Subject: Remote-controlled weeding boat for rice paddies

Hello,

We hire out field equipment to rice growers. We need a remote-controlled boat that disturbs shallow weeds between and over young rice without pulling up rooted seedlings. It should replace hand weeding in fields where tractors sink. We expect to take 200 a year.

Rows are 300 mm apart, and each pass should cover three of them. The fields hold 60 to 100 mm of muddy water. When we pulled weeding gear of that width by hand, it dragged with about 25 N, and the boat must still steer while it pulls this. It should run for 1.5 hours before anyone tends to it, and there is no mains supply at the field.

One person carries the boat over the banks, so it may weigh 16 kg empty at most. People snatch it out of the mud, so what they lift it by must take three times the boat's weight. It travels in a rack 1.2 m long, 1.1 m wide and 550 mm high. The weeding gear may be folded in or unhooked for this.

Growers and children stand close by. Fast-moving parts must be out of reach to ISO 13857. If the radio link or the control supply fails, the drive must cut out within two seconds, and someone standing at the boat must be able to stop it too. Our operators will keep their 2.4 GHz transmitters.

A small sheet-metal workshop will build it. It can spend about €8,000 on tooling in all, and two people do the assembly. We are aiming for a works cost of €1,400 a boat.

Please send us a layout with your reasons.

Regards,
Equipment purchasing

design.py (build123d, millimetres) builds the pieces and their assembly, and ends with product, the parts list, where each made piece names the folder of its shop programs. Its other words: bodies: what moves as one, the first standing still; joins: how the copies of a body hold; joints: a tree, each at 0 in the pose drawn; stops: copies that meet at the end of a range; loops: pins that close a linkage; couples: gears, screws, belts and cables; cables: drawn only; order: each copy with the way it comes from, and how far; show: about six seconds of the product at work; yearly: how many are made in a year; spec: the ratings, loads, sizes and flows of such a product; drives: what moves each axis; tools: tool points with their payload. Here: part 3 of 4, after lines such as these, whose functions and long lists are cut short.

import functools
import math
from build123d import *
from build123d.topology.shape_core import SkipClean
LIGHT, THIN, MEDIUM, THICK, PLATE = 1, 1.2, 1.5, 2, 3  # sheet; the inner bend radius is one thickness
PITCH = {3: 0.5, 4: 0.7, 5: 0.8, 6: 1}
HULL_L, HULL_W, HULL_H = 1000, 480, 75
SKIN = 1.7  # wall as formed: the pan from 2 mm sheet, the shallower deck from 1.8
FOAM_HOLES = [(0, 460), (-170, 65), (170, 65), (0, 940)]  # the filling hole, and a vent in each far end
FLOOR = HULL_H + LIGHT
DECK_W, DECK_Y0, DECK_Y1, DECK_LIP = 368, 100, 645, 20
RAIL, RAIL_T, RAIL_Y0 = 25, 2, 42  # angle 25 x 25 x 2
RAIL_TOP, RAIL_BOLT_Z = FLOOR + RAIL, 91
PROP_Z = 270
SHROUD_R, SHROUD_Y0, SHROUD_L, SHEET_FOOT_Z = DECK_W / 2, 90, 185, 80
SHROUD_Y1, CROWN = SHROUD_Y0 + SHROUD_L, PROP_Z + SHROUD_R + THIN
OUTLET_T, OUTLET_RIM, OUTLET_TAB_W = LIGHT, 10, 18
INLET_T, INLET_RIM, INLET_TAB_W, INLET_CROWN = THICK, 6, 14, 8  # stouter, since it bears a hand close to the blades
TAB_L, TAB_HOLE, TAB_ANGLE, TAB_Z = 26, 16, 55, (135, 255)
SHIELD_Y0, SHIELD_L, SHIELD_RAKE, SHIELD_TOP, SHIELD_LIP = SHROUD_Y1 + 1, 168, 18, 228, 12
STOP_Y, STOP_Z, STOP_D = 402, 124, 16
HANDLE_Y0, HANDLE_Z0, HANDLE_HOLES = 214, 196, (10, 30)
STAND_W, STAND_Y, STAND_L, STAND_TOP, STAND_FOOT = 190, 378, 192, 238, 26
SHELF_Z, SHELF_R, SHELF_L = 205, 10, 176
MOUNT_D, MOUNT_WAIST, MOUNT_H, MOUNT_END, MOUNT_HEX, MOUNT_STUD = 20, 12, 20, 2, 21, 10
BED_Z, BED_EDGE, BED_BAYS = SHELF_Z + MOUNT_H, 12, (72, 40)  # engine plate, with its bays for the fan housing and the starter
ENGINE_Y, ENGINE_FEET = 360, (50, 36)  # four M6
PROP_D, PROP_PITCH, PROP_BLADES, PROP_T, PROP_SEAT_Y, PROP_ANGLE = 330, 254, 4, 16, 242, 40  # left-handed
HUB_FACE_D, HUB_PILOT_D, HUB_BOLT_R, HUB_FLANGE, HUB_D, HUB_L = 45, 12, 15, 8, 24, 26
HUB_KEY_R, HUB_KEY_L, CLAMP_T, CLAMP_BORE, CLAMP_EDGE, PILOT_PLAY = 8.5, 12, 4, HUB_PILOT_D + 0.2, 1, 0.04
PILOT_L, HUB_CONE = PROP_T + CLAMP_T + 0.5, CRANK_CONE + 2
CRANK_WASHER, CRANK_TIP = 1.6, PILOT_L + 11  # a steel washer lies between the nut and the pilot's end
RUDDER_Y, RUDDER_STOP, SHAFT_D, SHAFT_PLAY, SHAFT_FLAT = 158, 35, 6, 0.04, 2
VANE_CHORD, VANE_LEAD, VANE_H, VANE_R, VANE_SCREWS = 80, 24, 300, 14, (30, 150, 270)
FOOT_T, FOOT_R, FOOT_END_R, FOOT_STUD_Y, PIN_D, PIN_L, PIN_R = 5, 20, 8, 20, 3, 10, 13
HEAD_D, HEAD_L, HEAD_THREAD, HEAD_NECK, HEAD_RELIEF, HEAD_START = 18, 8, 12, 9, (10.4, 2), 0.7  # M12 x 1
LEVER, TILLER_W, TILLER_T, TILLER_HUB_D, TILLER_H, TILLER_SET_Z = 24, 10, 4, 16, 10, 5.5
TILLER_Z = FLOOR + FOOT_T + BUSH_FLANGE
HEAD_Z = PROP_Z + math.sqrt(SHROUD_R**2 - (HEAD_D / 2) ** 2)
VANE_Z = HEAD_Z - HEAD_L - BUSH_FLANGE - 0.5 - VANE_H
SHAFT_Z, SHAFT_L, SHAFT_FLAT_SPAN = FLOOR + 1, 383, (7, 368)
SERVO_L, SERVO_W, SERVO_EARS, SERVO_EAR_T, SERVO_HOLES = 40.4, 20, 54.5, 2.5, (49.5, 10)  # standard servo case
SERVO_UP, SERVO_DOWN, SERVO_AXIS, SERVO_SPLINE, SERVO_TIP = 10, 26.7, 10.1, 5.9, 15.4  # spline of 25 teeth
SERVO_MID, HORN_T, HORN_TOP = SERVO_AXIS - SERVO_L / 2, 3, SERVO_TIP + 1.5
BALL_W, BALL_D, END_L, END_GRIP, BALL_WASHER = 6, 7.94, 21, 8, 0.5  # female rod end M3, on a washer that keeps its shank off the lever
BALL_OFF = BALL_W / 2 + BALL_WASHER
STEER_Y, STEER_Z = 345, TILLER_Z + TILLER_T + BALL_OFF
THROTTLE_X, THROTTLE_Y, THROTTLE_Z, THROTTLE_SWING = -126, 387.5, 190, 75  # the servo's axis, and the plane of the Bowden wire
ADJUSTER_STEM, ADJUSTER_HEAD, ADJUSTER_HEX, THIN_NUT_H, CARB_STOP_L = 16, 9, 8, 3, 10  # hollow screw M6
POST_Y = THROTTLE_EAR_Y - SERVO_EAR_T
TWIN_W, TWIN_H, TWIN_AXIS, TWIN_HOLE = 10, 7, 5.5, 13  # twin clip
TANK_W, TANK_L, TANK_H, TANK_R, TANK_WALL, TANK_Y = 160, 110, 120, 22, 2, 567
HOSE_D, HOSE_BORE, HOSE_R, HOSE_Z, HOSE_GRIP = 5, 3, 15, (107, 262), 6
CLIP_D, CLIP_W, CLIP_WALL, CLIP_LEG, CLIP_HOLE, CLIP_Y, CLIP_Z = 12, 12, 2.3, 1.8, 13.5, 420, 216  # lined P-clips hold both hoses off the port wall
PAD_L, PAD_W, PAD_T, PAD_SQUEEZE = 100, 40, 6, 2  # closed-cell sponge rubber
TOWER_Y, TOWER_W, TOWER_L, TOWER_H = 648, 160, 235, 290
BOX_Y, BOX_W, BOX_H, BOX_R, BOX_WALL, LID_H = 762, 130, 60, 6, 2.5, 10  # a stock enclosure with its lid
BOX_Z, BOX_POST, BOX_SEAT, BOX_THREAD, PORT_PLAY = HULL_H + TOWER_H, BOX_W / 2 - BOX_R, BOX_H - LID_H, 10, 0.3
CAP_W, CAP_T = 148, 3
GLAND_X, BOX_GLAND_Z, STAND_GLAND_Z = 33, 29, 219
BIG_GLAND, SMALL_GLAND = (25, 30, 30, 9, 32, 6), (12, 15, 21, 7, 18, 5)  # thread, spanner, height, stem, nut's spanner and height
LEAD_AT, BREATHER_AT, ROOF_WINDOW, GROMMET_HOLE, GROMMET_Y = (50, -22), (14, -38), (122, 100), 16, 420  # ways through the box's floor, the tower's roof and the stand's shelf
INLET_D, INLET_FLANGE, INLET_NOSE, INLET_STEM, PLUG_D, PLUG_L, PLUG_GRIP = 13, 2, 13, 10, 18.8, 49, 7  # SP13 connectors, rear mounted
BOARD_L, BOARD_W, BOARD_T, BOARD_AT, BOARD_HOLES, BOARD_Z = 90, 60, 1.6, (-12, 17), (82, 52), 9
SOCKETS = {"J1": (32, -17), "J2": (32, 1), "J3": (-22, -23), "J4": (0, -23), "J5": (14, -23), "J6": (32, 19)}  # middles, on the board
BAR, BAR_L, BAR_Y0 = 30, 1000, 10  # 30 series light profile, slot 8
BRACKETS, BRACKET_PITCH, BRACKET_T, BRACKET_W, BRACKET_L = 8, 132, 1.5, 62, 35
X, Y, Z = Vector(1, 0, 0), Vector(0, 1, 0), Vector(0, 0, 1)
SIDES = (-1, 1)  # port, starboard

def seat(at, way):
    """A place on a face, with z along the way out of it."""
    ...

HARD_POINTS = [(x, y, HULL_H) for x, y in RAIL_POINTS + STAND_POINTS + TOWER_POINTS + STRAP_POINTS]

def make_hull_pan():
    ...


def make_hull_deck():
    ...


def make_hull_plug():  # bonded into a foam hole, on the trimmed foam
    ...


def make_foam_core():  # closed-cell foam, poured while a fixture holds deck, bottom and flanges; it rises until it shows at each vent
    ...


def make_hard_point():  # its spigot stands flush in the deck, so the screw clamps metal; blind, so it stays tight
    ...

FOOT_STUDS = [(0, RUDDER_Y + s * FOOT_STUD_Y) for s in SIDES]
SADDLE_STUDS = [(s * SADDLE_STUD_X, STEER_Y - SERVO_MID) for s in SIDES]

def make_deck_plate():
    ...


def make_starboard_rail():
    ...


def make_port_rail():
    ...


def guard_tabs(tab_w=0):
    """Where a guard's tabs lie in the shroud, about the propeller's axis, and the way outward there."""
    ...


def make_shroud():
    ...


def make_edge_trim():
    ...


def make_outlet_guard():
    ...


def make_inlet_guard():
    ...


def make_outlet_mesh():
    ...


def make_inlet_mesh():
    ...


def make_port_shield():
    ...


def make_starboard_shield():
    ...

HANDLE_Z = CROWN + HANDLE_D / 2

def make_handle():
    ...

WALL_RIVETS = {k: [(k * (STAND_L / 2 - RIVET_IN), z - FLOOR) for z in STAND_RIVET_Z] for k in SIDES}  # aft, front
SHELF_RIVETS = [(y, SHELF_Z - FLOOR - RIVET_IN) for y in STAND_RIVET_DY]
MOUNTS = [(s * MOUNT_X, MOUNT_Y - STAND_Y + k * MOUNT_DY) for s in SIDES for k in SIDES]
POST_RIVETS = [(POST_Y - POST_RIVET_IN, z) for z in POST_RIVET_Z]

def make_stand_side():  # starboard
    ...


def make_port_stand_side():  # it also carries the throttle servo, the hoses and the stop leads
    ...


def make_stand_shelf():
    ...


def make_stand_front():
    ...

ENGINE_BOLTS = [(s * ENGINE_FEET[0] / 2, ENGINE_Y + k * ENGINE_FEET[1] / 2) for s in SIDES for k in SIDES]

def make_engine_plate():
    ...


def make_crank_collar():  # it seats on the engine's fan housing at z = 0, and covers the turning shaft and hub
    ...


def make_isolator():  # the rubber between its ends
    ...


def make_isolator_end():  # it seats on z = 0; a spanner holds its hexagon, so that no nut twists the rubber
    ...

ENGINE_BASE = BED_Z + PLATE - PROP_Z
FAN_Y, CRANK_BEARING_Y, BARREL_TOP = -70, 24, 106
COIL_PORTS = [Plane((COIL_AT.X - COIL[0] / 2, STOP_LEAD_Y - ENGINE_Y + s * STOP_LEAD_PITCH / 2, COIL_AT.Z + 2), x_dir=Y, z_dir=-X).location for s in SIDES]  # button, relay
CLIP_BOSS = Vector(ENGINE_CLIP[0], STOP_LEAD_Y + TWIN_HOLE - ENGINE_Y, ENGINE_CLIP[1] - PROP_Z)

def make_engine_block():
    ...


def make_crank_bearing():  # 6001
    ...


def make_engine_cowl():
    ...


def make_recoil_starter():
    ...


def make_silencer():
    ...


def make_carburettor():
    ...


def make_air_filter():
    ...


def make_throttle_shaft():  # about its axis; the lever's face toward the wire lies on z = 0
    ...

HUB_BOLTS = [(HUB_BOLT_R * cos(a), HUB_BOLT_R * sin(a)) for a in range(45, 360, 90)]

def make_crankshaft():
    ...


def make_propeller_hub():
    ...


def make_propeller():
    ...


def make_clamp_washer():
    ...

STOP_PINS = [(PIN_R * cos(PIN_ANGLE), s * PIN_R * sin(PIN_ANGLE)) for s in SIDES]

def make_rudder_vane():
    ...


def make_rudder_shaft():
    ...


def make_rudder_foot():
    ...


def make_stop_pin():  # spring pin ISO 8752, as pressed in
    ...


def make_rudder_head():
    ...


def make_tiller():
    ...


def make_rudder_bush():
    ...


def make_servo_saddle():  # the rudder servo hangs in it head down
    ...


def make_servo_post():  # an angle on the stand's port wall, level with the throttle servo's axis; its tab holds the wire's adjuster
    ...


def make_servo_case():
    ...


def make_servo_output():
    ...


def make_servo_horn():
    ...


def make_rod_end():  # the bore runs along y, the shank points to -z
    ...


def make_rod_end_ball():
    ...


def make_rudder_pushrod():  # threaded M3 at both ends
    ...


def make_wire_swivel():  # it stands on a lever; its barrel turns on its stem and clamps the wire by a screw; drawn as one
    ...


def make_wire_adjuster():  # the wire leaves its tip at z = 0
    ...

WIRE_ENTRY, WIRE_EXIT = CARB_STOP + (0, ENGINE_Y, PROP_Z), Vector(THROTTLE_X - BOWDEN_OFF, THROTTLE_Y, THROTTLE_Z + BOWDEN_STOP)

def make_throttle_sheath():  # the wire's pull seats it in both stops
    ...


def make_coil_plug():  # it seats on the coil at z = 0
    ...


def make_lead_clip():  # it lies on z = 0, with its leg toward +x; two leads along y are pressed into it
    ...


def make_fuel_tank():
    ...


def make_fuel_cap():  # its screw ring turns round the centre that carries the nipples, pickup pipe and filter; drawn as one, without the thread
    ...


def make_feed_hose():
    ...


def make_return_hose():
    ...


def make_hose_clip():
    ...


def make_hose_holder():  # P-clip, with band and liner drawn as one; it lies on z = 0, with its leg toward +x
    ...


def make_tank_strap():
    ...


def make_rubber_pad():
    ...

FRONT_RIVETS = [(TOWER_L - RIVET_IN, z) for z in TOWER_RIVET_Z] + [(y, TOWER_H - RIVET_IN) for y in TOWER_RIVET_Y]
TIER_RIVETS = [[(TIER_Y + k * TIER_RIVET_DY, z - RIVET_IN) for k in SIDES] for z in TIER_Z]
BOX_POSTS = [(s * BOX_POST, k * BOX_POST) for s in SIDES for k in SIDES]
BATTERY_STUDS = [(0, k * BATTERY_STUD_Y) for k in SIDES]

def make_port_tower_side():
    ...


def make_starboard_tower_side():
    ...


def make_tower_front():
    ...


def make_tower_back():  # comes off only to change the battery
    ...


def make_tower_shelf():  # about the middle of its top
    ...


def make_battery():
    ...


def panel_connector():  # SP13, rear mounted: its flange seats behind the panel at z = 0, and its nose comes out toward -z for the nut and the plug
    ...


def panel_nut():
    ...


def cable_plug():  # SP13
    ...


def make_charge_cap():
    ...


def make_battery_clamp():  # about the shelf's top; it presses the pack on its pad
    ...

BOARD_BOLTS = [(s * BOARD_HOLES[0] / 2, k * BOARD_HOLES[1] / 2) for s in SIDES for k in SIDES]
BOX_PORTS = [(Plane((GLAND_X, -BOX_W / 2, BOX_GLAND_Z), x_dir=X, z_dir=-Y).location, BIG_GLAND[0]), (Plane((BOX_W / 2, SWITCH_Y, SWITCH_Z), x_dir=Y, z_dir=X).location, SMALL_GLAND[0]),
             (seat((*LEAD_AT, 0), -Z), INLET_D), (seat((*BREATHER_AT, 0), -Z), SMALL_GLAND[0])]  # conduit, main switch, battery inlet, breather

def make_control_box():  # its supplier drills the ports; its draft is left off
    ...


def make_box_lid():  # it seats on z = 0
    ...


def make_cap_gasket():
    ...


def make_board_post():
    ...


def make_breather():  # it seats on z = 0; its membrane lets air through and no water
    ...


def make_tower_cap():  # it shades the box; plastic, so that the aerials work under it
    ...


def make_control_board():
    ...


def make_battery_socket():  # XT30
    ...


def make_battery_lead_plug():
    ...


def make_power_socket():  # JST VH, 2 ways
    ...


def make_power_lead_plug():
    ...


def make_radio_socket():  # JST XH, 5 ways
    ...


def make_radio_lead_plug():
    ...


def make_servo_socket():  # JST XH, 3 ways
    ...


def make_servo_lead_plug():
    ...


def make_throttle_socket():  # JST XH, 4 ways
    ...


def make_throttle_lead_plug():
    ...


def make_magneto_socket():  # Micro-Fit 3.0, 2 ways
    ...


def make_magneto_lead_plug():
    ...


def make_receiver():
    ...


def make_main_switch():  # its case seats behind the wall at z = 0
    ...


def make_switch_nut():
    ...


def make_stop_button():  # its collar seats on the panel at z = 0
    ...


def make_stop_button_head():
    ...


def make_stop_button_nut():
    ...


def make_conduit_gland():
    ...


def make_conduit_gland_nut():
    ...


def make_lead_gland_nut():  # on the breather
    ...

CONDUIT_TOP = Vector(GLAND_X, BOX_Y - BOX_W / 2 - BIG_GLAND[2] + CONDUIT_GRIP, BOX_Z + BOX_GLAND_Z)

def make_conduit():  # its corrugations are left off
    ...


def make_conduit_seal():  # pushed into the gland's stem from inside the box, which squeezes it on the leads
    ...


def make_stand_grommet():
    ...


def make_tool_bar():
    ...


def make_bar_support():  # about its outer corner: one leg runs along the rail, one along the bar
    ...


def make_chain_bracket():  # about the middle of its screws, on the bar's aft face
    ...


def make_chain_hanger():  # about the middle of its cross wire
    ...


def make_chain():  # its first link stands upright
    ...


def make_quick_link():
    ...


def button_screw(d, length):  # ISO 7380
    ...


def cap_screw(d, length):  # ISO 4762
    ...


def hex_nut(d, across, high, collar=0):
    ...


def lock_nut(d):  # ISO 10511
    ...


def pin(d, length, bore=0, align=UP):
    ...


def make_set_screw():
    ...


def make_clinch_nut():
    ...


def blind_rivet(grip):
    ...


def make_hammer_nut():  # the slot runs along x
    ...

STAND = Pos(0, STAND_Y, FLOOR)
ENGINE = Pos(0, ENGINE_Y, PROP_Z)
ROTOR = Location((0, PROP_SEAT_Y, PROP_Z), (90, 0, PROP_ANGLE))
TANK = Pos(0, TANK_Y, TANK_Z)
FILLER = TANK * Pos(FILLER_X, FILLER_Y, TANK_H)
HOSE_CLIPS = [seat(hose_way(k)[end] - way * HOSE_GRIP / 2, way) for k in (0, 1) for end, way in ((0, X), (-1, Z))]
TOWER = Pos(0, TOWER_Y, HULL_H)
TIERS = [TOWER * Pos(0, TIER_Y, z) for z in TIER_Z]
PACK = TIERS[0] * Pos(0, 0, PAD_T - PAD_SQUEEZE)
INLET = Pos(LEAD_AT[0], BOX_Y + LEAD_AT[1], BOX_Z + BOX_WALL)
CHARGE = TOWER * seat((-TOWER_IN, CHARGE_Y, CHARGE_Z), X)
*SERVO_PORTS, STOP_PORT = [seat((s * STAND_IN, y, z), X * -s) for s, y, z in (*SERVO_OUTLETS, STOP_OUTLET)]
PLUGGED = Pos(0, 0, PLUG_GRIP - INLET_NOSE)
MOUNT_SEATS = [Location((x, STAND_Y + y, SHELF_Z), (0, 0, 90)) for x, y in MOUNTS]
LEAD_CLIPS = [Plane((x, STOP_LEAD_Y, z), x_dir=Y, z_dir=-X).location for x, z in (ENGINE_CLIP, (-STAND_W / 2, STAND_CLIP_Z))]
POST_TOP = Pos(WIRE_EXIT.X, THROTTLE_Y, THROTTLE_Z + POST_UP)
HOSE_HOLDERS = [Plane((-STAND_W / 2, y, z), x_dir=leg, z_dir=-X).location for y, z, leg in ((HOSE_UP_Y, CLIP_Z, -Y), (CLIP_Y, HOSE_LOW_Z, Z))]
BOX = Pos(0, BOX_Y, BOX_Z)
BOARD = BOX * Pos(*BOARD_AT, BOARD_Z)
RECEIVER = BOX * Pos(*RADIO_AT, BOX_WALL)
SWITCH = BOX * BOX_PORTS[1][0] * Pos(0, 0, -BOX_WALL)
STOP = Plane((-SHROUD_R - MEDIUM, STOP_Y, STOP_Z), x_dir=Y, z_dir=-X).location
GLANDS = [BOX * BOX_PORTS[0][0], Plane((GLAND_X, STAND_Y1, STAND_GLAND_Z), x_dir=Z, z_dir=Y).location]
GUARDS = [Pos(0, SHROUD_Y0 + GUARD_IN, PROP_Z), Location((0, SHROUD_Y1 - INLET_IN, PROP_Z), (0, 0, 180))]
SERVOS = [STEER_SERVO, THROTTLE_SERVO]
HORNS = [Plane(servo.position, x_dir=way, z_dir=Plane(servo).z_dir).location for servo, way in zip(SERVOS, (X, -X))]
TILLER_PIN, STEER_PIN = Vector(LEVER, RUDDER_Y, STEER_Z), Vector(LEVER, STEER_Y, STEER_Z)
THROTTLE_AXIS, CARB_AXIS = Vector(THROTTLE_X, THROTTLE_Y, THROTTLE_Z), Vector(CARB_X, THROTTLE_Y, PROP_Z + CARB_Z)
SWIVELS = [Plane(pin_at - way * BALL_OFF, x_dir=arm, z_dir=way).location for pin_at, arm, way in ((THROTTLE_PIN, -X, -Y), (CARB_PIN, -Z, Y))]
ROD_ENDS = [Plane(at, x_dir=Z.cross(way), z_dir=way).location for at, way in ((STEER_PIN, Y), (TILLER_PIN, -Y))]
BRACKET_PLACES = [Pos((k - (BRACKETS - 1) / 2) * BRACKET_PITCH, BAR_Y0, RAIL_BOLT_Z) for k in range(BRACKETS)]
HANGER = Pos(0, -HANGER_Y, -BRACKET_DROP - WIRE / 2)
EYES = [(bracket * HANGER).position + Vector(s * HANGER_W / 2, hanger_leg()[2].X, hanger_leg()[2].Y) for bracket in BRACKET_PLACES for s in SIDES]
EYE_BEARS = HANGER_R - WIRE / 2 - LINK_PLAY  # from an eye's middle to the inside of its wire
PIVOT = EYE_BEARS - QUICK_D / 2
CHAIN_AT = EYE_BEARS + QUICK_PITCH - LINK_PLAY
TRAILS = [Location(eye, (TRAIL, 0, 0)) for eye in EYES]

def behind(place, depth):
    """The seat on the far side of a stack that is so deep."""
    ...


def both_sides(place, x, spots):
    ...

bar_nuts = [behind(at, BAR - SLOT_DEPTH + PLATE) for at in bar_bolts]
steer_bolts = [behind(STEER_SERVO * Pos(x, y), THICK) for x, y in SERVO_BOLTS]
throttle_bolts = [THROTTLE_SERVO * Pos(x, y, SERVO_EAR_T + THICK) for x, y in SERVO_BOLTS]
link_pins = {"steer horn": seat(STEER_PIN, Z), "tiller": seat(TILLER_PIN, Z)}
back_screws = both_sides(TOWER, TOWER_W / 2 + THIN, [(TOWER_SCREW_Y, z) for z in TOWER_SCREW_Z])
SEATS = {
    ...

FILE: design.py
    "Clinch nut": {name: [guard_place * seat(at - way * t + Y * TAB_HOLE, -way) for at, way in guard_tabs(tab_w)]
                   for name, guard_place, t, tab_w in zip(("outlet", "inlet"), GUARDS, (OUTLET_T, INLET_T), (OUTLET_TAB_W, INLET_TAB_W))}
                  | {"port": [behind(at, 2 * THIN) for at in back_screws[:2]], "starboard": [behind(at, 2 * THIN) for at in back_screws[2:]]}
                  | {"port support": bar_nuts[:2], "starboard support": bar_nuts[2:]},
    "Small screw": {"steer": steer_bolts, "throttle": throttle_bolts},
    "Cap screw": {"cap": [BOX * Pos(x, y, BOX_H + CAP_T) for x, y in BOX_POSTS]},
    "Small nut": {"steer": [behind(at, THICK + SERVO_EAR_T) for at in steer_bolts], "throttle": [behind(at, SERVO_EAR_T + THICK) for at in throttle_bolts],
                  "foot": [Pos(x, y, FLOOR + FOOT_T) for x, y in FOOT_STUDS], "saddle": [Pos(x, y, FLOOR + THICK) for x, y in SADDLE_STUDS],
                  "battery": [TIERS[0] * Pos(x, y, THIN) for x, y in BATTERY_STUDS]},
    "Large nut": {"crank": [ROTOR * Pos(0, 0, PILOT_L + CRANK_WASHER)]},
    "Mount nut": {"shelf": [behind(at, THICK) for at in MOUNT_SEATS], "plate": [at * Pos(0, 0, MOUNT_H + PLATE) for at in MOUNT_SEATS]},  # plain, so that they run on freely
    "Adjuster nut": {"upper": [POST_TOP], "lower": [behind(POST_TOP, THICK)]},
    "Panel nut": {"stand": [behind(at, THICK) for at in (*SERVO_PORTS, STOP_PORT)], "charge": [behind(CHARGE, THIN)]},
    "Clinch stud": {"deck": [Pos(x, y, HULL_H) for x, y in FOOT_STUDS + SADDLE_STUDS], "battery": [TIERS[0] * Pos(x, y, -THIN) for x, y in BATTERY_STUDS]},
    "Propeller screw": {"propeller": [ROTOR * Pos(x, y, PROP_T + CLAMP_T) for x, y in HUB_BOLTS]},
    "Link screw": {lever: [at * Pos(0, 0, BALL_W / 2)] for lever, at in link_pins.items()},
    "Link washer": {lever: [at * Pos(0, 0, -BALL_OFF)] for lever, at in link_pins.items()},
    "Fine screw": {"steer horn": [HORNS[0] * Pos(0, 0, HORN_TOP)], "throttle horn": [HORNS[1] * Pos(0, 0, HORN_TOP)],
                   "vane": [seat((-SHAFT_FLAT - MEDIUM, RUDDER_Y, VANE_Z + z), -X) for z in VANE_SCREWS], "board": [BOARD * Pos(x, y, BOARD_T) for x, y in BOARD_BOLTS]},
    "Jam nut": {"steer": [behind(end, END_L) for end in ROD_ENDS]},
    "Stand rivet": {"stand": both_sides(STAND, STAND_W / 2, WALL_RIVETS[-1] + WALL_RIVETS[1] + SHELF_RIVETS),
                    "post": [seat((-STAND_W / 2 - THICK, y, z), -X) for y, z in POST_RIVETS], "holders": [at * Pos(CLIP_HOLE, 0, CLIP_LEG) for at in HOSE_HOLDERS],
                    "clip": [LEAD_CLIPS[1] * Pos(TWIN_HOLE, 0, THICK)]},
    "Tower rivet": {"front": both_sides(TOWER, TOWER_W / 2, FRONT_RIVETS), "shelves": both_sides(TOWER, TOWER_W / 2, TIER_RIVETS[0] + TIER_RIVETS[1])},
}


def placed(name, piece):
    return [place * piece for group in SEATS[name].values() for place in group]


def named(name, *joints):
    """The copies of a standard part in those joints, with their seats."""
    every = [(joint, place) for joint, group in SEATS[name].items() for place in group]
    return {f"{name}-{k}": place for k, (joint, place) in enumerate(every, 1) if joint in joints}


def copies(name, last, first=1):
    return [f"{name}-{k}" for k in range(first, last + 1)]


def put(names, way=None, travel=60):
    step = {"put": [names] if isinstance(names, str) else list(names)}
    return step | {"from": list(way), "travel": travel} if way else step


def fit(name, *joints, travel=20, via=()):
    """The steps that put those copies in, each along its own axis; via: the moves that lead there from outside."""
    ways = {}
    for copy, place in named(name, *joints).items():
        ways.setdefault(tuple(round(v, 4) + 0 for v in Plane(place).z_dir), []).append(copy)
    return [{"put": names, "path": [list(move) for move in (Vector(way) * travel, *via)]} if via else put(names, way, travel) for way, names in ways.items()]


def spot(place, *at):
    return list((place * Pos(*at)).position)


if __name__ == "__main__":
    hard_point, pad, bush, servo_case, servo_output, servo_horn = make_hard_point(), make_rubber_pad(), make_rudder_bush(), make_servo_case(), make_servo_output(), make_servo_horn()
    hull_plug, isolator, bearing, rod_end, ball, shelf = make_hull_plug(), make_isolator(), make_crank_bearing(), make_rod_end(), make_rod_end_ball(), make_tower_shelf()
    support, bracket, hanger, chain, quick_link = make_bar_support(), make_chain_bracket(), make_chain_hanger(), make_chain(), make_quick_link()
    big_gland, big_nut, small_nut, board_post = make_conduit_gland(), make_conduit_gland_nut(), make_lead_gland_nut(), make_board_post()
    stop_pin, hose_clip, hose_holder, connector, plug = make_stop_pin(), make_hose_clip(), make_hose_holder(), panel_connector(), cable_plug()
    isolator_end, swivel, coil_plug, lead_clip = make_isolator_end(), make_wire_swivel(), make_coil_plug(), make_lead_clip()
    assembly = Compound(children=[
        Location() * make_hull_pan(),  # Hull pan-1
        Location() * make_hull_deck(),  # Hull deck-1
        Location() * make_foam_core(),  # Foam core-1
        *[Pos(x, y, HULL_H - SKIN) * hull_plug for x, y in FOAM_HOLES],  # Hull plug
        *[Pos(at) * hard_point for at in HARD_POINTS],  # Hard point
        Pos(0, DECK_Y0, HULL_H) * make_deck_plate(),  # Deck plate-1
        Pos(-DECK_W / 2, RAIL_Y0, FLOOR) * make_port_rail(),  # Port rail-1
        Pos(DECK_W / 2, RAIL_Y0, FLOOR) * make_starboard_rail(),  # Starboard rail-1
        Pos(0, SHROUD_Y0, PROP_Z) * make_shroud(),  # Shroud-1
        Pos(0, SHROUD_Y0, PROP_Z) * make_edge_trim(),  # Edge trim-1
        GUARDS[0] * make_outlet_guard(),  # Outlet guard-1
        GUARDS[0] * make_outlet_mesh(),  # Outlet mesh-1
        GUARDS[1] * make_inlet_guard(),  # Inlet guard-1
        GUARDS[1] * make_inlet_mesh(),  # Inlet mesh-1
        Pos(-SHROUD_R, SHIELD_Y0, SHEET_FOOT_Z) * make_port_shield(),  # Port shield-1
        Pos(SHROUD_R, SHIELD_Y0, SHEET_FOOT_Z) * make_starboard_shield(),  # Starboard shield-1
        Pos(0, HANDLE_Y0, HANDLE_Z) * make_handle(),  # Handle-1
        STOP * make_stop_button(),  # Stop button-1
        STOP * make_stop_button_head(),  # Stop button head-1
        behind(STOP, MEDIUM) * make_stop_button_nut(),  # Stop button nut-1
        STAND * make_port_stand_side(),  # Port stand side-1
        STAND * make_stand_side(),  # Stand side-1
        STAND * make_stand_shelf(),  # Stand shelf-1
        STAND * make_stand_front(),  # Stand front-1
        Pos(GLAND_X, GROMMET_Y, SHELF_Z) * make_stand_grommet(),  # Stand grommet-1
        *[at * connector for at in SERVO_PORTS],  # Servo outlet
        *[at * PLUGGED * plug for at in SERVO_PORTS],  # Servo plug
        STOP_PORT * connector,  # Stop outlet-1
        STOP_PORT * PLUGGED * plug,  # Stop plug-1

        *[ENGINE * at * coil_plug for at in COIL_PORTS],  # Coil plug
        *[at * lead_clip for at in LEAD_CLIPS],  # Lead clip
        *[at * isolator for at in MOUNT_SEATS],  # Isolator
        *[end * isolator_end for at in MOUNT_SEATS for end in (at, behind(at, -MOUNT_H))],  # Isolator end
        Pos(0, STAND_Y, BED_Z) * make_engine_plate(),  # Engine plate-1
        ENGINE * make_engine_block(),  # Engine block-1
        ENGINE * seat((0, FAN_Y, 0), -Y) * make_crank_collar(),  # Crank collar-1
        *[ENGINE * seat((0, s * CRANK_BEARING_Y, 0), Y) * bearing for s in SIDES],  # Crank bearing
        ENGINE * make_engine_cowl(),  # Engine cowl-1
        ENGINE * make_recoil_starter(),  # Recoil starter-1
        ENGINE * make_silencer(),  # Silencer-1
        ENGINE * make_carburettor(),  # Carburettor-1
        ENGINE * make_air_filter(),  # Air filter-1
        Plane(CARB_AXIS - Y * BALL_OFF, x_dir=-Z, z_dir=Y).location * make_throttle_shaft(),  # Throttle shaft-1
        ROTOR * make_crankshaft(),  # Crankshaft-1
        ROTOR * make_propeller_hub(),  # Propeller hub-1
        ROTOR * make_propeller(),  # Propeller-1
        ROTOR * Pos(0, 0, PROP_T) * make_clamp_washer(),  # Clamp washer-1
        ROTOR * Pos(0, 0, PILOT_L) * pin(HUB_PILOT_D, CRANK_WASHER, 6.4),  # Crank washer-1
        Pos(0, RUDDER_Y, FLOOR) * make_rudder_foot(),  # Rudder foot-1
        *[Pos(x, RUDDER_Y + y, FLOOR) * stop_pin for x, y in STOP_PINS],  # Stop pin
        Pos(0, RUDDER_Y, HEAD_Z) * make_rudder_head(),  # Rudder head-1
        Pos(0, RUDDER_Y, CROWN) * hex_nut(HEAD_THREAD, 18, 6),  # Head nut-1
        *[seat((0, RUDDER_Y, z), way) * bush for z, way in ((FLOOR + FOOT_T, Z), (HEAD_Z - HEAD_L, -Z))],  # Rudder bush
        Pos(0, RUDDER_Y, SHAFT_Z) * make_rudder_shaft(),  # Rudder shaft-1
        Pos(-SHAFT_FLAT, RUDDER_Y, VANE_Z) * make_rudder_vane(),  # Rudder vane-1
        Pos(0, RUDDER_Y, TILLER_Z) * make_tiller(),  # Tiller-1
        seat((-TILLER_HUB_D / 2, RUDDER_Y, TILLER_Z + TILLER_SET_Z), -X) * make_set_screw(),  # Set screw-1
        Pos(0, STEER_Y - SERVO_MID, FLOOR) * make_servo_saddle(),  # Servo saddle-1
        Pos(-STAND_W / 2, POST_Y, THROTTLE_Z) * make_servo_post(),  # Servo post-1
        *[servo * servo_case for servo in SERVOS],  # Servo case
        *[horn * servo_output for horn in HORNS],  # Servo output
        *[horn * servo_horn for horn in HORNS],  # Servo horn
        *[end * rod_end for end in ROD_ENDS],  # Rod end
        *[end * ball for end in ROD_ENDS],  # Rod end ball
        behind(ROD_ENDS[0], END_L - END_GRIP) * make_rudder_pushrod(),  # Rudder pushrod-1
        *[at * swivel for at in SWIVELS],  # Wire swivel
        Pos(WIRE_EXIT) * make_wire_adjuster(),  # Wire adjuster-1
        Location() * make_throttle_sheath(),  # Throttle sheath-1
        TANK * make_fuel_tank(),  # Fuel tank-1
        FILLER * make_fuel_cap(),  # Fuel cap-1
        Location() * make_feed_hose(),  # Feed hose-1
        Location() * make_return_hose(),  # Return hose-1
        *[at * hose_clip for at in HOSE_CLIPS],  # Hose clip
        *[at * hose_holder for at in HOSE_HOLDERS],  # Hose holder
        Pos(0, TANK_Y, FLOOR) * make_tank_strap(),  # Tank strap-1
        *[at * pad for at in (Pos(0, TANK_Y - PAD_W / 2 - 1, FLOOR), Pos(0, TANK_Y + PAD_W / 2 + 1, FLOOR), TIERS[0] * Rot(0, 0, 90))],  # Rubber pad
        TOWER * make_port_tower_side(),  # Port tower side-1
        TOWER * make_starboard_tower_side(),  # Starboard tower side-1
        TOWER * make_tower_front(),  # Tower front-1
        TOWER * make_tower_back(),  # Tower back-1
        *[tier * shelf for tier in TIERS],  # Tower shelf
        INLET * connector,  # Battery inlet-1
        behind(INLET, BOX_WALL) * panel_nut(),  # Battery inlet nut-1
        INLET * PLUGGED * plug,  # Battery plug-1
        CHARGE * connector,  # Charge outlet-1
        CHARGE * PLUGGED * make_charge_cap(),  # Charge cap-1
        PACK * make_battery(),  # Battery-1
        TIERS[0] * make_battery_clamp(),  # Battery clamp-1
        BOX * make_control_box(),  # Control box-1
        BOX * Pos(0, 0, BOX_SEAT) * make_box_lid(),  # Box lid-1
        BOX * Pos(0, 0, BOX_SEAT) * make_cap_gasket(),  # Cap gasket-1
        BOX * Pos(0, 0, BOX_H) * make_tower_cap(),  # Tower cap-1
        *[BOARD * Pos(x, y, BOX_WALL - BOARD_Z) * board_post for x, y in BOARD_BOLTS],  # Board post
        BOARD * make_control_board(),  # Control board-1
        BOARD * Pos(*SOCKETS["J1"], BOARD_T) * make_battery_socket(),  # Battery socket-1
        BOARD * Pos(*SOCKETS["J2"], BOARD_T) * make_power_socket(),  # Power socket-1
        BOARD * Pos(*SOCKETS["J3"], BOARD_T) * make_radio_socket(),  # Radio socket-1
        BOARD * Pos(*SOCKETS["J4"], BOARD_T) * make_servo_socket(),  # Servo socket-1
        BOARD * Pos(*SOCKETS["J5"], BOARD_T) * make_throttle_socket(),  # Throttle socket-1
        BOARD * Pos(*SOCKETS["J6"], BOARD_T) * make_magneto_socket(),  # Magneto socket-1
        BOARD * Pos(*SOCKETS["J1"], BOARD_T) * make_battery_lead_plug(),  # Battery lead plug-1
        BOARD * Pos(*SOCKETS["J2"], BOARD_T) * make_power_lead_plug(),  # Power lead plug-1
        BOARD * Pos(*SOCKETS["J3"], BOARD_T) * make_radio_lead_plug(),  # Radio lead plug-1
        BOARD * Pos(*SOCKETS["J4"], BOARD_T) * make_servo_lead_plug(),  # Servo lead plug-1
        BOARD * Pos(*SOCKETS["J5"], BOARD_T) * make_throttle_lead_plug(),  # Throttle lead plug-1
        BOARD * Pos(*SOCKETS["J6"], BOARD_T) * make_magneto_lead_plug(),  # Magneto lead plug-1
        RECEIVER * make_receiver(),  # Receiver-1
        SWITCH * make_main_switch(),  # Main switch-1
        SWITCH * Pos(0, 0, BOX_WALL) * make_switch_nut(),  # Switch nut-1
        *[at * big_gland for at in GLANDS],  # Conduit gland
        *[behind(at, wall) * big_nut for at, wall in zip(GLANDS, (BOX_WALL, THICK))],  # Conduit gland nut
        BOX * BOX_PORTS[3][0] * make_breather(),  # Breather-1
        BOX * Pos(*BREATHER_AT, BOX_WALL) * small_nut,  # Lead gland nut-1
        Pos(CONDUIT_TOP) * make_conduit(),  # Conduit-1
        Pos(GLAND_X, BOX_Y - BOX_W / 2 + BIG_GLAND[3], CONDUIT_TOP.Z) * make_conduit_seal(),  # Conduit seal-1
        Pos(0, BAR_Y0 + BAR / 2, RAIL_BOLT_Z) * make_tool_bar(),  # Tool bar-1
        *[Location((s * (DECK_W / 2 - RAIL_T), BAR_Y0 + BAR, RAIL_BOLT_Z), (0, 90 - 90 * s, 0)) * support for s in SIDES],  # Bar support
        *[at * bracket for at in BRACKET_PLACES],  # Chain bracket
        *[at * HANGER * hanger for at in BRACKET_PLACES],  # Chain hanger
        *[trail * Pos(0, -CHAIN_AT) * chain for trail in TRAILS],  # Chain
        *[trail * Pos(0, -EYE_BEARS) * quick_link for trail in TRAILS],  # Quick link
        *placed("Hull screw", button_screw(6, 16)),  # Hull screw
        *placed("Engine screw", button_screw(6, 12)),  # Engine screw
        *placed("Frame screw", button_screw(5, 12)),  # Frame screw
        *placed("Frame nut", lock_nut(5)),  # Frame nut
        *placed("Bar screw", button_screw(5, 10)),  # Bar screw
        *placed("Hammer nut", make_hammer_nut()),  # Hammer nut
        *placed("Through screw", cap_screw(4, 30)),  # Through screw
        *placed("Cover screw", button_screw(4, 8)),  # Cover screw
        *placed("Clinch nut", make_clinch_nut()),  # Clinch nut
        *placed("Small screw", button_screw(4, 12)),  # Small screw
        *placed("Cap screw", button_screw(4, 20)),  # Cap screw
        *placed("Small nut", lock_nut(4)),  # Small nut
        *placed("Large nut", lock_nut(6)),  # Large nut
        *placed("Mount nut", hex_nut(6, 10, 5.2)),  # Mount nut
        *placed("Adjuster nut", hex_nut(6, 10, THIN_NUT_H)),  # Adjuster nut
        *placed("Panel nut", panel_nut()),  # Panel nut
        *placed("Clinch stud", pin(4, 12)),  # Clinch stud
        *placed("Propeller screw", cap_screw(4, 30)),  # Propeller screw
        *placed("Link screw", cap_screw(3, 10)),  # Link screw
        *placed("Link washer", pin(7, BALL_WASHER, 3.2)),  # Link washer
        *placed("Fine screw", button_screw(3, 6)),  # Fine screw
        *placed("Jam nut", hex_nut(3, 5.5, 2.4)),  # Jam nut
        *placed("Stand rivet", blind_rivet(2 * THICK)),  # Stand rivet
        *placed("Tower rivet", blind_rivet(2 * THIN)),  # Tower rivet
    ])


# ---------------------------------------------------------------- Pieces and their materials

def made(name, material, finish):
    return {name: {"folder": name.lower().replace(" ", "_"), "material": material, "finish": finish}}


def bought(name, what, material, finish, grams, *threads, **more):
    return {name: {"bought": what, "material": material, "finish": finish, "grams": grams, **({"threads": list(threads)} if threads else {}), **more}}


def thread(male, d, start, end, pitch=None):
    return {"male": male, "d": d, "pitch": pitch or PITCH[d], "from": list(start), "to": list(end)}


SHEET, SECTION, BILLET, STAINLESS, STEEL = "aluminium 5052-H32", "aluminium 6063-T6", "aluminium 6061-T6", "stainless steel 304", "steel DC01"
TURQUOISE, WHITE, PALE, DARK, BLACK = "#2fdcec plastic", "white paint", "#e2e4e6 paint", "#2c3850 paint", "black plastic"
ENGINE_UNIT = "two-stroke petrol engine 35 cm3, 1.2 kW at 7500 rpm, anticlockwise seen from its output, with magneto, recoil starter and diaphragm carburettor sprung shut"
MOUNT_UNIT = "waisted rubber buffer mount 20 x 20 M6, chloroprene 40 Shore A, 25 N/mm, hexagon ends, two studs 10 mm"
SERVO_UNIT = "waterproof hobby servo standard 60 g, metal gears, digital, 180 deg, 2 N m, 6.8 V 2.6 A"
ROD_END_UNIT = "female rod end M3, right-hand, bore 3, 2.4 kN"
STOP_UNIT = "sealed latching stop button 16 mm, red head 24, 1 NO, 250 V 3 A, with potted lead"
LID_UNIT = "lid with foamed-in gasket, for sealed enclosure 130 x 130"
PANEL_THREAD = thread(True, INLET_D, (0, 0, 0), (0, 0, -INLET_NOSE), 1)
PLUG_THREAD = thread(False, INLET_D, (0, 0, 0), (0, 0, -PLUG_GRIP), 1)
PANEL_NUT = "thin panel nut M13x1, hexagon 17, 3 thick, nylon", "PA6", BLACK, 0.5, thread(False, INLET_D, (0, 0, 0), (0, 0, 3), 1)

pieces = {
    **made("Hull pan", "ASA", TURQUOISE), **made("Hull deck", "ASA", TURQUOISE), **made("Hull plug", "ASA", TURQUOISE), **made("Hard point", BILLET, "aluminium"),
    **made("Deck plate", SHEET, WHITE), **made("Port rail", SECTION, "aluminium"), **made("Starboard rail", SECTION, "aluminium"),
    **made("Shroud", SHEET, PALE), **made("Outlet guard", STEEL, "grey paint"), **made("Inlet guard", STEEL, "dark grey paint"),
    **made("Port shield", SHEET, PALE), **made("Starboard shield", SHEET, PALE), **made("Handle", SECTION, PALE),
    **made("Stand side", SHEET, "aluminium"), **made("Port stand side", SHEET, "aluminium"), **made("Stand shelf", SHEET, "aluminium"),
    **made("Stand front", SHEET, "aluminium"), **made("Engine plate", SHEET, "aluminium"),
    **made("Propeller hub", BILLET, "aluminium"), **made("Crank collar", BILLET, "aluminium"), **made("Clamp washer", BILLET, "aluminium"),
    **made("Rudder foot", SHEET, "aluminium"), **made("Rudder head", BILLET, "aluminium"), **made("Rudder shaft", "stainless steel 303", "stainless steel"),
    **made("Rudder vane", SHEET, "dark grey paint"), **made("Tiller", BILLET, "aluminium"), **made("Servo saddle", SHEET, "aluminium"), **made("Servo post", SHEET, "aluminium"),
    **made("Rudder pushrod", STAINLESS, "stainless steel"),
    **made("Tank strap", SHEET, WHITE), **made("Rubber pad", "foam", "black rubber"),
    **made("Port tower side", SHEET, DARK), **made("Starboard tower side", SHEET, DARK), **made("Tower front", SHEET, DARK), **made("Tower back", SHEET, WHITE), **made("Tower shelf", SHEET, "aluminium"),
    **made("Battery clamp", SHEET, "aluminium"),
    **made("Tower cap", "ASA", "white plastic"), **made("Control board", "FR4", "green"),
    **made("Tool bar", SECTION, "aluminium"), **made("Bar support", SHEET, "aluminium"), **made("Chain bracket", STAINLESS, "stainless steel"), **made("Chain hanger", STAINLESS, "stainless steel"),
    **bought("Foam core", "two-part polyurethane resin for pouring, sets as rigid closed-cell foam of 32 kg/m3", "resin", "#e8dca8 plastic", 944),
    **bought("Outlet mesh", "welded steel wire mesh 13 x 13 x 0.9, bright, cut to shape", "mild steel", "grey paint", 83),
    **bought("Inlet mesh", "welded steel wire mesh 6.35 x 6.35 x 0.7, bright, cut to shape", "mild steel", "dark grey paint", 109),
    **bought("Edge trim", "push-on edge trim clip profile 4 x 7 for 1 to 1.5 mm sheet", "PVC", BLACK, 25, flexible=True),
    **bought("Isolator", MOUNT_UNIT, "rubber CR", "black rubber", 3.5),
    **bought("Isolator end", MOUNT_UNIT, "zinc steel", "zinc steel", 8.2, thread(True, 6, (0, 0, 0), (0, 0, -MOUNT_STUD))),
    **bought("Engine block", ENGINE_UNIT, "cast aluminium", "aluminium", 990, *[thread(False, 6, (x, y - ENGINE_Y, ENGINE_BASE), (x, y - ENGINE_Y, ENGINE_BASE + 12)) for x, y in ENGINE_BOLTS],
             thread(False, 4, CLIP_BOSS, CLIP_BOSS + X * 9)),
    **bought("Crank bearing", ENGINE_UNIT, "bearing steel", "steel", 22),
    **bought("Crankshaft", ENGINE_UNIT, "forged steel", "steel", 480, thread(True, 6, (0, 0, PILOT_L - 4), (0, 0, CRANK_TIP))),
    **bought("Engine cowl", ENGINE_UNIT, "PA6-GF30", BLACK, 95), **bought("Recoil starter", ENGINE_UNIT, "PA6-GF30", BLACK, 170),
    **bought("Silencer", ENGINE_UNIT, "pressed steel", "black paint", 210), **bought("Carburettor", ENGINE_UNIT, "cast aluminium", "aluminium", 115),
    **bought("Air filter", ENGINE_UNIT, "PP", BLACK, 50), **bought("Throttle shaft", ENGINE_UNIT, "brass", "brass", 9, thread(False, 3, (LEVER, 0, 0), (LEVER, 0, -HORN_T))),
    **bought("Propeller", "four-blade left-hand pusher propeller 13 x 10 inch, bore 12, four holes on 30", "PA6-GF30", "grey plastic", 122),
    **bought("Rudder bush", "flanged plain bush 6 x 8 x 4, flange 12, plastic", "filled pa6 with solid lubricant", "dark grey plastic", 0.2),
    **bought("Servo case", SERVO_UNIT, "PA6-GF30", BLACK, 58), **bought("Servo output", SERVO_UNIT, "steel", "steel", 2, thread(False, 3, (0, 0, SERVO_TIP), (0, 0, SERVO_TIP - 6))),
    **bought("Servo horn", "aluminium servo horn, 25 teeth, M3 at 24", "aluminium", "#c0281e paint", 3, thread(False, 3, (LEVER, 0, HORN_TOP), (LEVER, 0, HORN_TOP - HORN_T))),
    **bought("Rod end", ROD_END_UNIT, "stainless steel", "stainless steel", 4.5, thread(False, 3, (0, 0, -END_L), (0, 0, 10 - END_L))), **bought("Rod end ball", ROD_END_UNIT, "stainless steel", "chrome", 1.5),
    **bought("Wire swivel", "screw-lock swivel for Bowden wire to 1.5 mm, stem M3, brass", "brass", "brass", 2.5, thread(True, 3, (0, 0, 0), (0, 0, -HORN_T))),
    **bought("Wire adjuster", "Bowden adjuster M6 x 16, for a 4 mm sheath, brass", "brass", "nickel plated", 6.5, thread(True, 6, (0, 0, 0), (0, 0, ADJUSTER_STEM))),
    **bought("Throttle sheath", "Bowden sheath 4 mm, lined, for stainless wire 1.2 mm, cut to length", "steel coil in PVC", BLACK, 4),
    **bought("Fuel tank", "fuel tank 1.6 l with vented cap and pickup filter", "HDPE", "white plastic", 190), **bought("Fuel cap", "fuel tank 1.6 l with vented cap and pickup filter", "HDPE", BLACK, 20),
    **bought("Feed hose", "petrol hose 3 x 5, NBR, cut to length", "rubber NBR", "black rubber", 9, tube=HOSE_D),
    **bought("Return hose", "petrol hose 3 x 5, NBR, cut to length", "rubber NBR", "black rubber", 9, tube=HOSE_D),
    **bought("Hose clip", "spring hose clip for 5 mm hose", "stainless spring steel", "stainless steel", 0.3, flexible=True),
    **bought("Hose holder", "cushioned loop clamp for a 12 mm bundle, steel band with rubber liner, one fixing leg", "zinc steel", "black rubber", 7),
    **bought("Battery inlet", "sealed rear-mount panel connector SP13, 2 pins, male, keyed, 13 A, with potted lead", "PA6", BLACK, 6, PANEL_THREAD),
    **bought("Battery plug", "sealed cable connector SP13, 2 pins, female, keyed, 13 A, with screw ring", "PA6", BLACK, 12, PLUG_THREAD),
    **bought("Charge outlet", "sealed rear-mount panel connector SP13, 2 pins, female, keyed, 13 A, potted on the pack's charging lead", "PA6", BLACK, 6, PANEL_THREAD),
    **bought("Charge cap", "sealing screw cap M13x1, for SP13", "PA6", BLACK, 2, PLUG_THREAD),
    **bought("Servo outlet", "sealed rear-mount panel connector SP13, 3 pins, female, keyed, 13 A, with potted lead", "PA6", BLACK, 6, PANEL_THREAD),
    **bought("Servo plug", "sealed cable connector SP13, 3 pins, male, keyed, 13 A, with screw ring", "PA6", BLACK, 12, PLUG_THREAD),
    **bought("Stop outlet", "sealed rear-mount panel connector SP13, 4 pins, male, keyed, 5 A, with potted lead", "PA6", BLACK, 6, PANEL_THREAD),
    **bought("Stop plug", "sealed cable connector SP13, 4 pins, female, keyed, 5 A, with screw ring", "PA6", BLACK, 12, PLUG_THREAD),
    **bought("Coil plug", "push-on plug with two 2.8 mm receptacles, keyed, in a sealing boot", "PA6", BLACK, 1.5),
    **bought("Lead clip", "twin snap-in clip for two 4 mm leads, one fixing leg, nylon", "PA6", BLACK, 1),
    **bought("Battery inlet nut", *PANEL_NUT), **bought("Panel nut", *PANEL_NUT),
    **bought("Control box", "sealed polycarbonate enclosure 130 x 130 x 60, IP66, base with M4 corner inserts", "PC", "#2c3850 plastic", 140,
             *[thread(False, 4, (x, y, z), (x, y, z + way * BOX_THREAD)) for x, y in BOX_POSTS for z, way in ((0, 1), (BOX_SEAT, -1))]),
    **bought("Box lid", LID_UNIT, "PC", "#2c3850 plastic", 65), **bought("Cap gasket", LID_UNIT, "foam", "black rubber", 0.5),
    **bought("Board post", "glue-on mounting post M3 x 6.5, base 14", "PC", "grey plastic", 0.5, thread(False, 3, (0, 0, BOARD_Z - BOX_WALL), (0, 0, BOARD_Z - BOX_WALL - 5.5))),
    **bought("Breather", "screw-in membrane vent M12 x 1.5, IP68, nylon", "PA6", BLACK, 2, thread(True, 12, (0, 0, 0), (0, 0, -SMALL_GLAND[3]), 1.5)),
    **bought("Conduit seal", "slit sealing insert 17 x 10 with three holes of 4, EPDM", "rubber EPDM", "black rubber", 2),
    **bought("Stop pin", "slotted spring pin ISO 8752 3 x 10, heavy duty, stainless", "stainless spring steel", "stainless steel", 0.33, flexible=True),
    **bought("Battery", "sealed waterproof LiFePO4 battery pack 6.6 V 3 Ah, IP67, with protection board, 10 A fuse, thermistor, load lead and charging lead", "potted cells", "blue plastic", 175),
    **bought("Receiver", "2.4 GHz radio control receiver, 6 channels, with failsafe, 5 V 0.1 A", "ABS", BLACK, 15),
    **bought("Battery socket", "XT30 header, 2 ways, keyed, 15 A", "PA6", "yellow plastic", 1), **bought("Battery lead plug", "XT30 plug, 2 ways, keyed, 15 A", "PA6", "yellow plastic", 1),
    **bought("Power socket", "JST VH header, 2 ways, keyed, 10 A", "PA6", "white plastic", 0.7), **bought("Power lead plug", "JST VH crimp plug, 2 ways, keyed, 10 A", "PA6", "white plastic", 0.8),
    **bought("Servo socket", "JST XH header, 3 ways, keyed, 3 A", "PA6", "white plastic", 0.3), **bought("Servo lead plug", "JST XH crimp plug, 3 ways, keyed, 3 A", "PA6", "white plastic", 0.3),
    **bought("Throttle socket", "JST XH header, 4 ways, keyed, 3 A", "PA6", "white plastic", 0.4), **bought("Throttle lead plug", "JST XH crimp plug, 4 ways, keyed, 3 A", "PA6", "white plastic", 0.4),
    **bought("Magneto socket", "Micro-Fit 3.0 header, 2 ways, keyed, 600 V 5 A", "PA6", BLACK, 0.6), **bought("Magneto lead plug", "Micro-Fit 3.0 crimp plug, 2 ways, keyed, 600 V 5 A", "PA6", BLACK, 0.6),
    **bought("Radio socket", "JST XH header, 5 ways, keyed, 3 A", "PA6", "white plastic", 0.5), **bought("Radio lead plug", "JST XH crimp plug, 5 ways, keyed, 3 A", "PA6", "white plastic", 0.5),
    **bought("Main switch", "sealed toggle switch M12, on-off, SPST, 10 A", "thermoset plastic", BLACK, 25, thread(True, 12, (0, 0, 0), (0, 0, 12), 1)),
    **bought("Switch nut", "thin panel nut M12x1, hexagon 14, 2 thick, brass", "brass", "nickel plated", 1, thread(False, 12, (0, 0, 0), (0, 0, 2), 1)),
    **bought("Stop button", STOP_UNIT, "PA6", "red plastic", 10, thread(True, STOP_D, (0, 0, 0), (0, 0, -28), 1)), **bought("Stop button head", STOP_UNIT, "PA6", "red plastic", 4),
    **bought("Stop button nut", "thin panel nut M16x1, hexagon 19, 2.5 thick, brass", "brass", "nickel plated", 2.5, thread(False, STOP_D, (0, 0, 0), (0, 0, 2.5), 1)),
    **bought("Conduit gland", "sealed hose clamp gland M25 x 1.5, grips 9 to 17 mm, nylon", "PA6", BLACK, 19, thread(True, 25, (0, 0, 0), (0, 0, -BIG_GLAND[3]), 1.5)),
    **bought("Conduit gland nut", "gland locknut M25 x 1.5, nylon", "PA6", BLACK, 3, thread(False, 25, (0, 0, 0), (0, 0, BIG_GLAND[5]), 1.5)),
    **bought("Lead gland nut", "gland locknut M12 x 1.5, nylon", "PA6", BLACK, 1, thread(False, 12, (0, 0, 0), (0, 0, SMALL_GLAND[5]), 1.5)),
    **bought("Conduit", "cable conduit hose 16 x 12, EPDM", "rubber EPDM", "black rubber", 36),
    **bought("Stand grommet", "push-in rubber grommet for a 16 mm hole, 16 x 12, 2 mm panel", "rubber", "black rubber", 1.4, flexible=True),
    **bought("Chain", "link chain DIN5685-C 4 x 32, 10 links, 100 kg, zinc-plated and coated yellow", "mild steel", "yellow paint", 84.5),
    **bought("Quick link", "chain quick link 4 mm, gate 5.5, stainless", "stainless steel", "stainless steel", 11),
    **bought("Hammer nut", "hammer nut for profile 30, slot 8, M5, steel", "mild steel", "zinc steel", 3.6, thread(False, 5, (0, 0, 1.6), (0, 0, -4.2))),
    **bought("Stand rivet", "blind rivet 4 x 8, dome, aluminium, grip 3 to 5", "aluminium AlMg3.5", "aluminium", 0.7, set=True),
    **bought("Tower rivet", "blind rivet 4 x 6, dome, aluminium, grip 1 to 3", "aluminium AlMg3.5", "aluminium", 0.6, set=True),
    **{name: {"bought": size, "finish": "stainless steel"} for name, size in {
        "Hull screw": "ISO7380 M6x16", "Engine screw": "ISO7380 M6x12", "Frame screw": "ISO7380 M5x12", "Bar screw": "ISO7380 M5x10", "Cover screw": "ISO7380 M4x8",
        "Small screw": "ISO7380 M4x12", "Fine screw": "ISO7380 M3x6", "Propeller screw": "ISO4762 M4x30", "Link screw": "ISO4762 M3x10", "Set screw": "ISO4026 M4x6",
        "Frame nut": "ISO7040 M5", "Small nut": "ISO10511 M4", "Large nut": "ISO7040 M6", "Mount nut": "ISO4032 M6", "Adjuster nut": "ISO4035 M6",
        "Jam nut": "ISO4032 M3", "Link washer": "ISO7089 M3", "Head nut": "ISO4035 M12x1",
        "Clinch nut": "CLINCH M4", "Clinch stud": "STUD M4x12", "Cap screw": "ISO7380 M4x20", "Through screw": "ISO4762 M4x30", "Crank washer": "ISO7089 M6"}.items()},
}
pieces["Rudder head"]["threads"] = [thread(True, HEAD_THREAD, (0, 0, HEAD_RELIEF[1]), (0, 0, HEAD_NECK), 1)]

# ---------------------------------------------------------------- Links, axes and joins

CHAINS, HOSES = range(1, len(EYES) + 1), ["Feed hose-1", "Return hose-1"]
ENGINE_PARTS = ["Engine block-1", *copies("Crank bearing", 2), "Crankshaft-1", "Engine cowl-1", "Recoil starter-1", "Silencer-1", "Carburettor-1", "Air filter-1", "Throttle shaft-1"]
BOARD_SOCKETS, BOARD_PLUGS = ([f"{name} {part}-1" for name in ("Battery", "Power", "Radio", "Servo", "Throttle", "Magneto")] for part in ("socket", "lead plug"))
ISOLATORS = [*copies("Isolator", len(MOUNTS)), *copies("Isolator end", 2 * len(MOUNTS))]

bodies = {
    "hull": ["Hull pan-1"],
    "rotor": ["Crankshaft-1", "Propeller hub-1", "Propeller-1", "Clamp washer-1", "Crank washer-1", *named("Propeller screw", "propeller"), *named("Large nut", "crank")],
    "rudder": ["Rudder shaft-1", "Rudder vane-1", "Tiller-1", "Set screw-1", "Rod end ball-2", *named("Link screw", "tiller"), *named("Link washer", "tiller"), *named("Fine screw", "vane")],
    "steer horn": ["Servo output-1", "Servo horn-1", "Rod end ball-1", *named("Link screw", "steer horn"), *named("Link washer", "steer horn"), *named("Fine screw", "steer horn")],
    "steer rod": ["Rudder pushrod-1", "Rod end-1", "Rod end-2", *named("Jam nut", "steer")],
    "throttle": ["Throttle shaft-1", "Wire swivel-2"],
    "throttle horn": ["Servo output-2", "Servo horn-2", "Wire swivel-1", *named("Fine screw", "throttle horn")],
    **{f"chain {k}": [f"Chain-{k}", f"Quick link-{k}"] for k in CHAINS},
}


def hinge(name, on, moves, at, axis, swing=0):
    return {"name": name, "type": "hinge", "on": on, "moves": moves, "at": list(at), "axis": list(axis), **({"range": [-swing, swing]} if swing else {})}


joints = [
    hinge("propeller", "hull", "rotor", ROTOR.position, -Y),  # anticlockwise seen from astern
    hinge("rudder", "hull", "rudder", (0, RUDDER_Y, STEER_Z), Z, RUDDER_STOP),
    hinge("steer horn", "hull", "steer horn", (0, STEER_Y, STEER_Z), Z),  # each horn could turn 180 degrees, and is held to less by its link or wire
    hinge("steer rod", "steer horn", "steer rod", STEER_PIN, Z),  # both rod ends are ball joints that work in one plane
    hinge("throttle", "hull", "throttle", CARB_AXIS, Y, THROTTLE_SWING / 2),
    hinge("throttle horn", "hull", "throttle horn", THROTTLE_AXIS, Y),
    *[{"name": f"chain {k}", "type": "ball", "on": "hull", "moves": f"chain {k}", "at": spot(trail, 0, -PIVOT), "axis": list(X), "slack": True} for k, trail in zip(CHAINS, TRAILS)],
]

joins = [
    ["Hull deck-1", "Hull pan-1", "glue"],  # gap-filling methacrylate, with the flanges clamped together; it also bonds hard points and plugs
    ["Foam core-1", "Hull pan-1", "glue"], ["Foam core-1", "Hull deck-1", "glue"],  # the foam bonds by itself as it sets
    *[[point, "Hull deck-1", "glue"] for point in (*copies("Hard point", len(HARD_POINTS)), *copies("Hull plug", len(FOAM_HOLES)))],
    *[[f"{name} mesh-1", f"{name} guard-1", "weld"] for name in ("Outlet", "Inlet")],  # spot welds, at every other wire
    *[[stud, sheet, "press"] for joint, sheet in (("deck", "Deck plate-1"), ("battery", "Tower shelf-1")) for stud in named("Clinch stud", joint)],
    *[[nut, sheet, "press"] for joint, sheet in (("outlet", "Outlet guard-1"), ("inlet", "Inlet guard-1"), ("port", "Port tower side-1"), ("starboard", "Starboard tower side-1")) for nut in named("Clinch nut", joint)],
    *[[nut, f"Bar support-{k}", "press"] for k, side in enumerate(("port", "starboard"), 1) for nut in named("Clinch nut", f"{side} support")],
    *[[post, "Control box-1", "glue"] for post in copies("Board post", 4)],
    ["Edge trim-1", "Shroud-1", "clamp"], ["Rudder bush-1", "Rudder foot-1", "press"], ["Rudder bush-2", "Rudder head-1", "press"],
    *[[stop, "Rudder foot-1", "press"] for stop in copies("Stop pin", 2)],
    ["Rubber pad-1", "Deck plate-1", "glue"], ["Rubber pad-2", "Deck plate-1", "glue"], ["Rubber pad-3", "Tower shelf-1", "glue"],
    ["Receiver-1", "Control box-1", "glue"],  # double-sided foam tape
    ["Crank collar-1", "Engine block-1", "glue"],  # heat-proof retaining compound
    *[[socket, "Control board-1", "solder"] for socket in BOARD_SOCKETS],
    *[[plug, socket, "press"] for plug, socket in zip(BOARD_PLUGS, BOARD_SOCKETS)], *[[plug, "Engine block-1", "press"] for plug in copies("Coil plug", 2)],  # sprung contacts grip pins and tags
    *[[hose_name, nipple, "press"] for hose_name in HOSES for nipple in ("Fuel cap-1", "Carburettor-1")],  # stretched over barbs, which are drawn plain
    *[[clip, HOSES[k // 2], "clamp"] for k, clip in enumerate(copies("Hose clip", 4))],
    *[["Conduit-1", grip, "clamp"] for grip in copies("Conduit gland", 2)], ["Conduit seal-1", "Conduit gland-1", "press"],  # the box is shut, and breathes through its membrane
    *[[f"Chain hanger-{k}", f"Chain bracket-{k}", "weld"] for k in range(1, BRACKETS + 1)],  # TIG, along the cross wire; the knees bear on the bracket
    *[[f"Quick link-{k}", f"Chain-{k}", "linked"] for k in CHAINS],
]


# ---------------------------------------------------------------- Order of assembly

order = [
    {"group": "deck", "steps": [put("Hull deck-1"), put(copies("Hard point", len(HARD_POINTS)), -Z)]},
    put("Hull pan-1"), put("@deck", Z, 80), {"put": ["Foam core-1"], "in_place": "poured"}, put(copies("Hull plug", len(FOAM_HOLES)), Z, 10),
    {"group": "deck plate", "steps": [put("Deck plate-1"), put(named("Clinch stud", "deck"), -Z, 20)]},
    put("@deck plate", Z), put("Port rail-1", -X), put("Starboard rail-1", X), *fit("Hull screw", "rails"),
    {"group": "foot", "steps": [put("Rudder foot-1"), put(["Rudder bush-1", *copies("Stop pin", 2)], Z, 20)]},
    put("@foot", Z), *fit("Small nut", "foot"), put("Tiller-1", Z), *fit("Link washer", "tiller"),
    {"group": "steer link", "steps": [put("Rudder pushrod-1"), *[put(nut, -Plane(place).z_dir, 15) for nut, place in named("Jam nut", "steer").items()],
                                      *[put([f"Rod end-{k}", f"Rod end ball-{k}"], Plane(end).z_dir, 15) for k, end in enumerate(ROD_ENDS, 1)]]},
    {"group": "steering", "steps": [put("Servo saddle-1"), put(["Servo case-1", "Servo output-1"], -Z), *fit("Small screw", "steer"), *fit("Small nut", "steer"),
                                    put("Servo horn-1", -Z), *fit("Fine screw", "steer horn"), *fit("Link washer", "steer horn"), put("@steer link", -Y), *fit("Link screw", "steer horn")]},
    put("@steering", Z), *fit("Small nut", "saddle"), *fit("Link screw", "tiller"),
    {"group": "engine", "steps": [put(ENGINE_PARTS), put("Crank collar-1", -Y), put("Wire swivel-2", Y), put("Lead clip-1", -X), *fit("Cover screw", "clip")]},

    {"group": "stand", "steps": [
        put("Stand shelf-1"), put("Stand grommet-1", Z, 10), put(ISOLATORS, Z), *fit("Mount nut", "shelf"), put("Engine plate-1", Z), *fit("Mount nut", "plate"),
        put("Port stand side-1", -X), put("Stand side-1", X), put("Stand front-1", Y), *fit("Stand rivet", "stand"),  # the walls are riveted while they are bare
        put(["Servo post-1", *copies("Hose holder", 2), "Lead clip-2"], -X), *fit("Stand rivet", "post", "holders", "clip"),
        put(["Servo case-2", "Servo output-2"], Y), *fit("Small screw", "throttle"), *fit("Small nut", "throttle"), put("Servo horn-2", -Y), *fit("Fine screw", "throttle horn"), put("Wire swivel-1", -Y),
        {"group": "adjuster", "steps": [put("Wire adjuster-1"), put(named("Adjuster nut", "upper"), -Z, 20)]}, put("@adjuster", Z), *fit("Adjuster nut", "lower", travel=12, via=[X * -30]),
        put("Conduit gland-2", Y), put("Conduit gland nut-2", -Y, 8),
        # The outlets go in from inside; the crimped ends of their leads are drawn out through the grommet and the gland.
        {"put": ["Servo outlet-1"], "path": [[-25, 0, 0], [0, 0, -150]]}, {"put": ["Servo outlet-2", "Stop outlet-1"], "path": [[25, 0, 0], [0, 0, -150]]}, *fit("Panel nut", "stand"),
        put("@engine", Z, 150), *fit("Engine screw", "engine", travel=160), {"put": ["Throttle sheath-1"], "in_place": "threaded"}]},
    put("@stand", Z, 150), *fit("Hull screw", "stand"),
    put("Servo plug-1", X, 20), put(["Servo plug-2", "Stop plug-1"], -X, 20), put("Coil plug-2", -X, 10),
    *[{"group": name, "steps": [put(f"{name.capitalize()} guard-1"), put(f"{name.capitalize()} mesh-1", way, 10), *fit("Clinch nut", name, travel=5)]} for name, way in (("inlet", Y), ("outlet", -Y))],
    {"group": "head", "steps": [put("Rudder head-1"), put("Rudder bush-2", -Z, 10)]},
    {"group": "shroud", "steps": [put("Shroud-1"), put("@head", -Z), put("Head nut-1", Z, 20), put("@inlet", Y), *fit("Cover screw", "inlet")]},
    {"put": ["@shroud"], "path": [[0, -66, 0], [0, 0, 400]]}, *fit("Frame screw", "shroud"), *fit("Frame nut", "shroud", via=(Z * 30, Y * -250)),
    *[{"group": f"{side} support", "steps": [put(f"Bar support-{k}"), *fit("Clinch nut", f"{side} support", travel=5)]} for k, side in enumerate(("port", "starboard"), 1)],
    put("@port support", Z), put("@starboard support", Z), *fit("Frame screw", "supports"), *fit("Frame nut", "supports"),
    put("Handle-1", Y, 300), *fit("Frame screw", "crown", travel=40, via=[Y * -200]), *fit("Frame nut", "crown"), *fit("Frame screw", "handle"), *fit("Frame nut", "handle", travel=7.3, via=[Z * 200]),
    put("Propeller hub-1", -Y), put("Propeller-1", -Y), put("Clamp washer-1", -Y), *fit("Propeller screw", "propeller", travel=35), put("Crank washer-1", -Y, 20), *fit("Large nut", "crank"),
    put("Rudder shaft-1", Z, 400), {"put": ["Set screw-1"], "path": [[-10, 0, 0], [0, 0, 40], [0, -200, 0]]}, put("Rudder vane-1", -X, 30), *fit("Fine screw", "vane"),
    {"put": ["@outlet"], "path": [[0, -36, 0], [0, 0, 400]]}, *fit("Cover screw", "outlet"), put("Edge trim-1", -Y, 15),
    {"group": "port shield", "steps": [put("Port shield-1"), put(["Stop button-1", "Stop button head-1"], -X), put("Stop button nut-1", X, 40)]},
    put("@port shield", -X), put("Starboard shield-1", X), *fit("Frame screw", "shields"), *fit("Frame nut", "shields"), put("Coil plug-1", -X, 10),  # the button's lead, which is then pressed into its clips
    put(copies("Rubber pad", 2), Z), put(["Fuel tank-1", "Fuel cap-1"], Z, 150), put("Tank strap-1", Z, 150), *fit("Hull screw", "strap"),
    {"put": HOSES, "in_place": "threaded"}, {"put": copies("Hose clip", 4), "in_place": "opened"},
    {"group": "board", "steps": [put("Control board-1"), put(BOARD_SOCKETS, Z, 10)]},
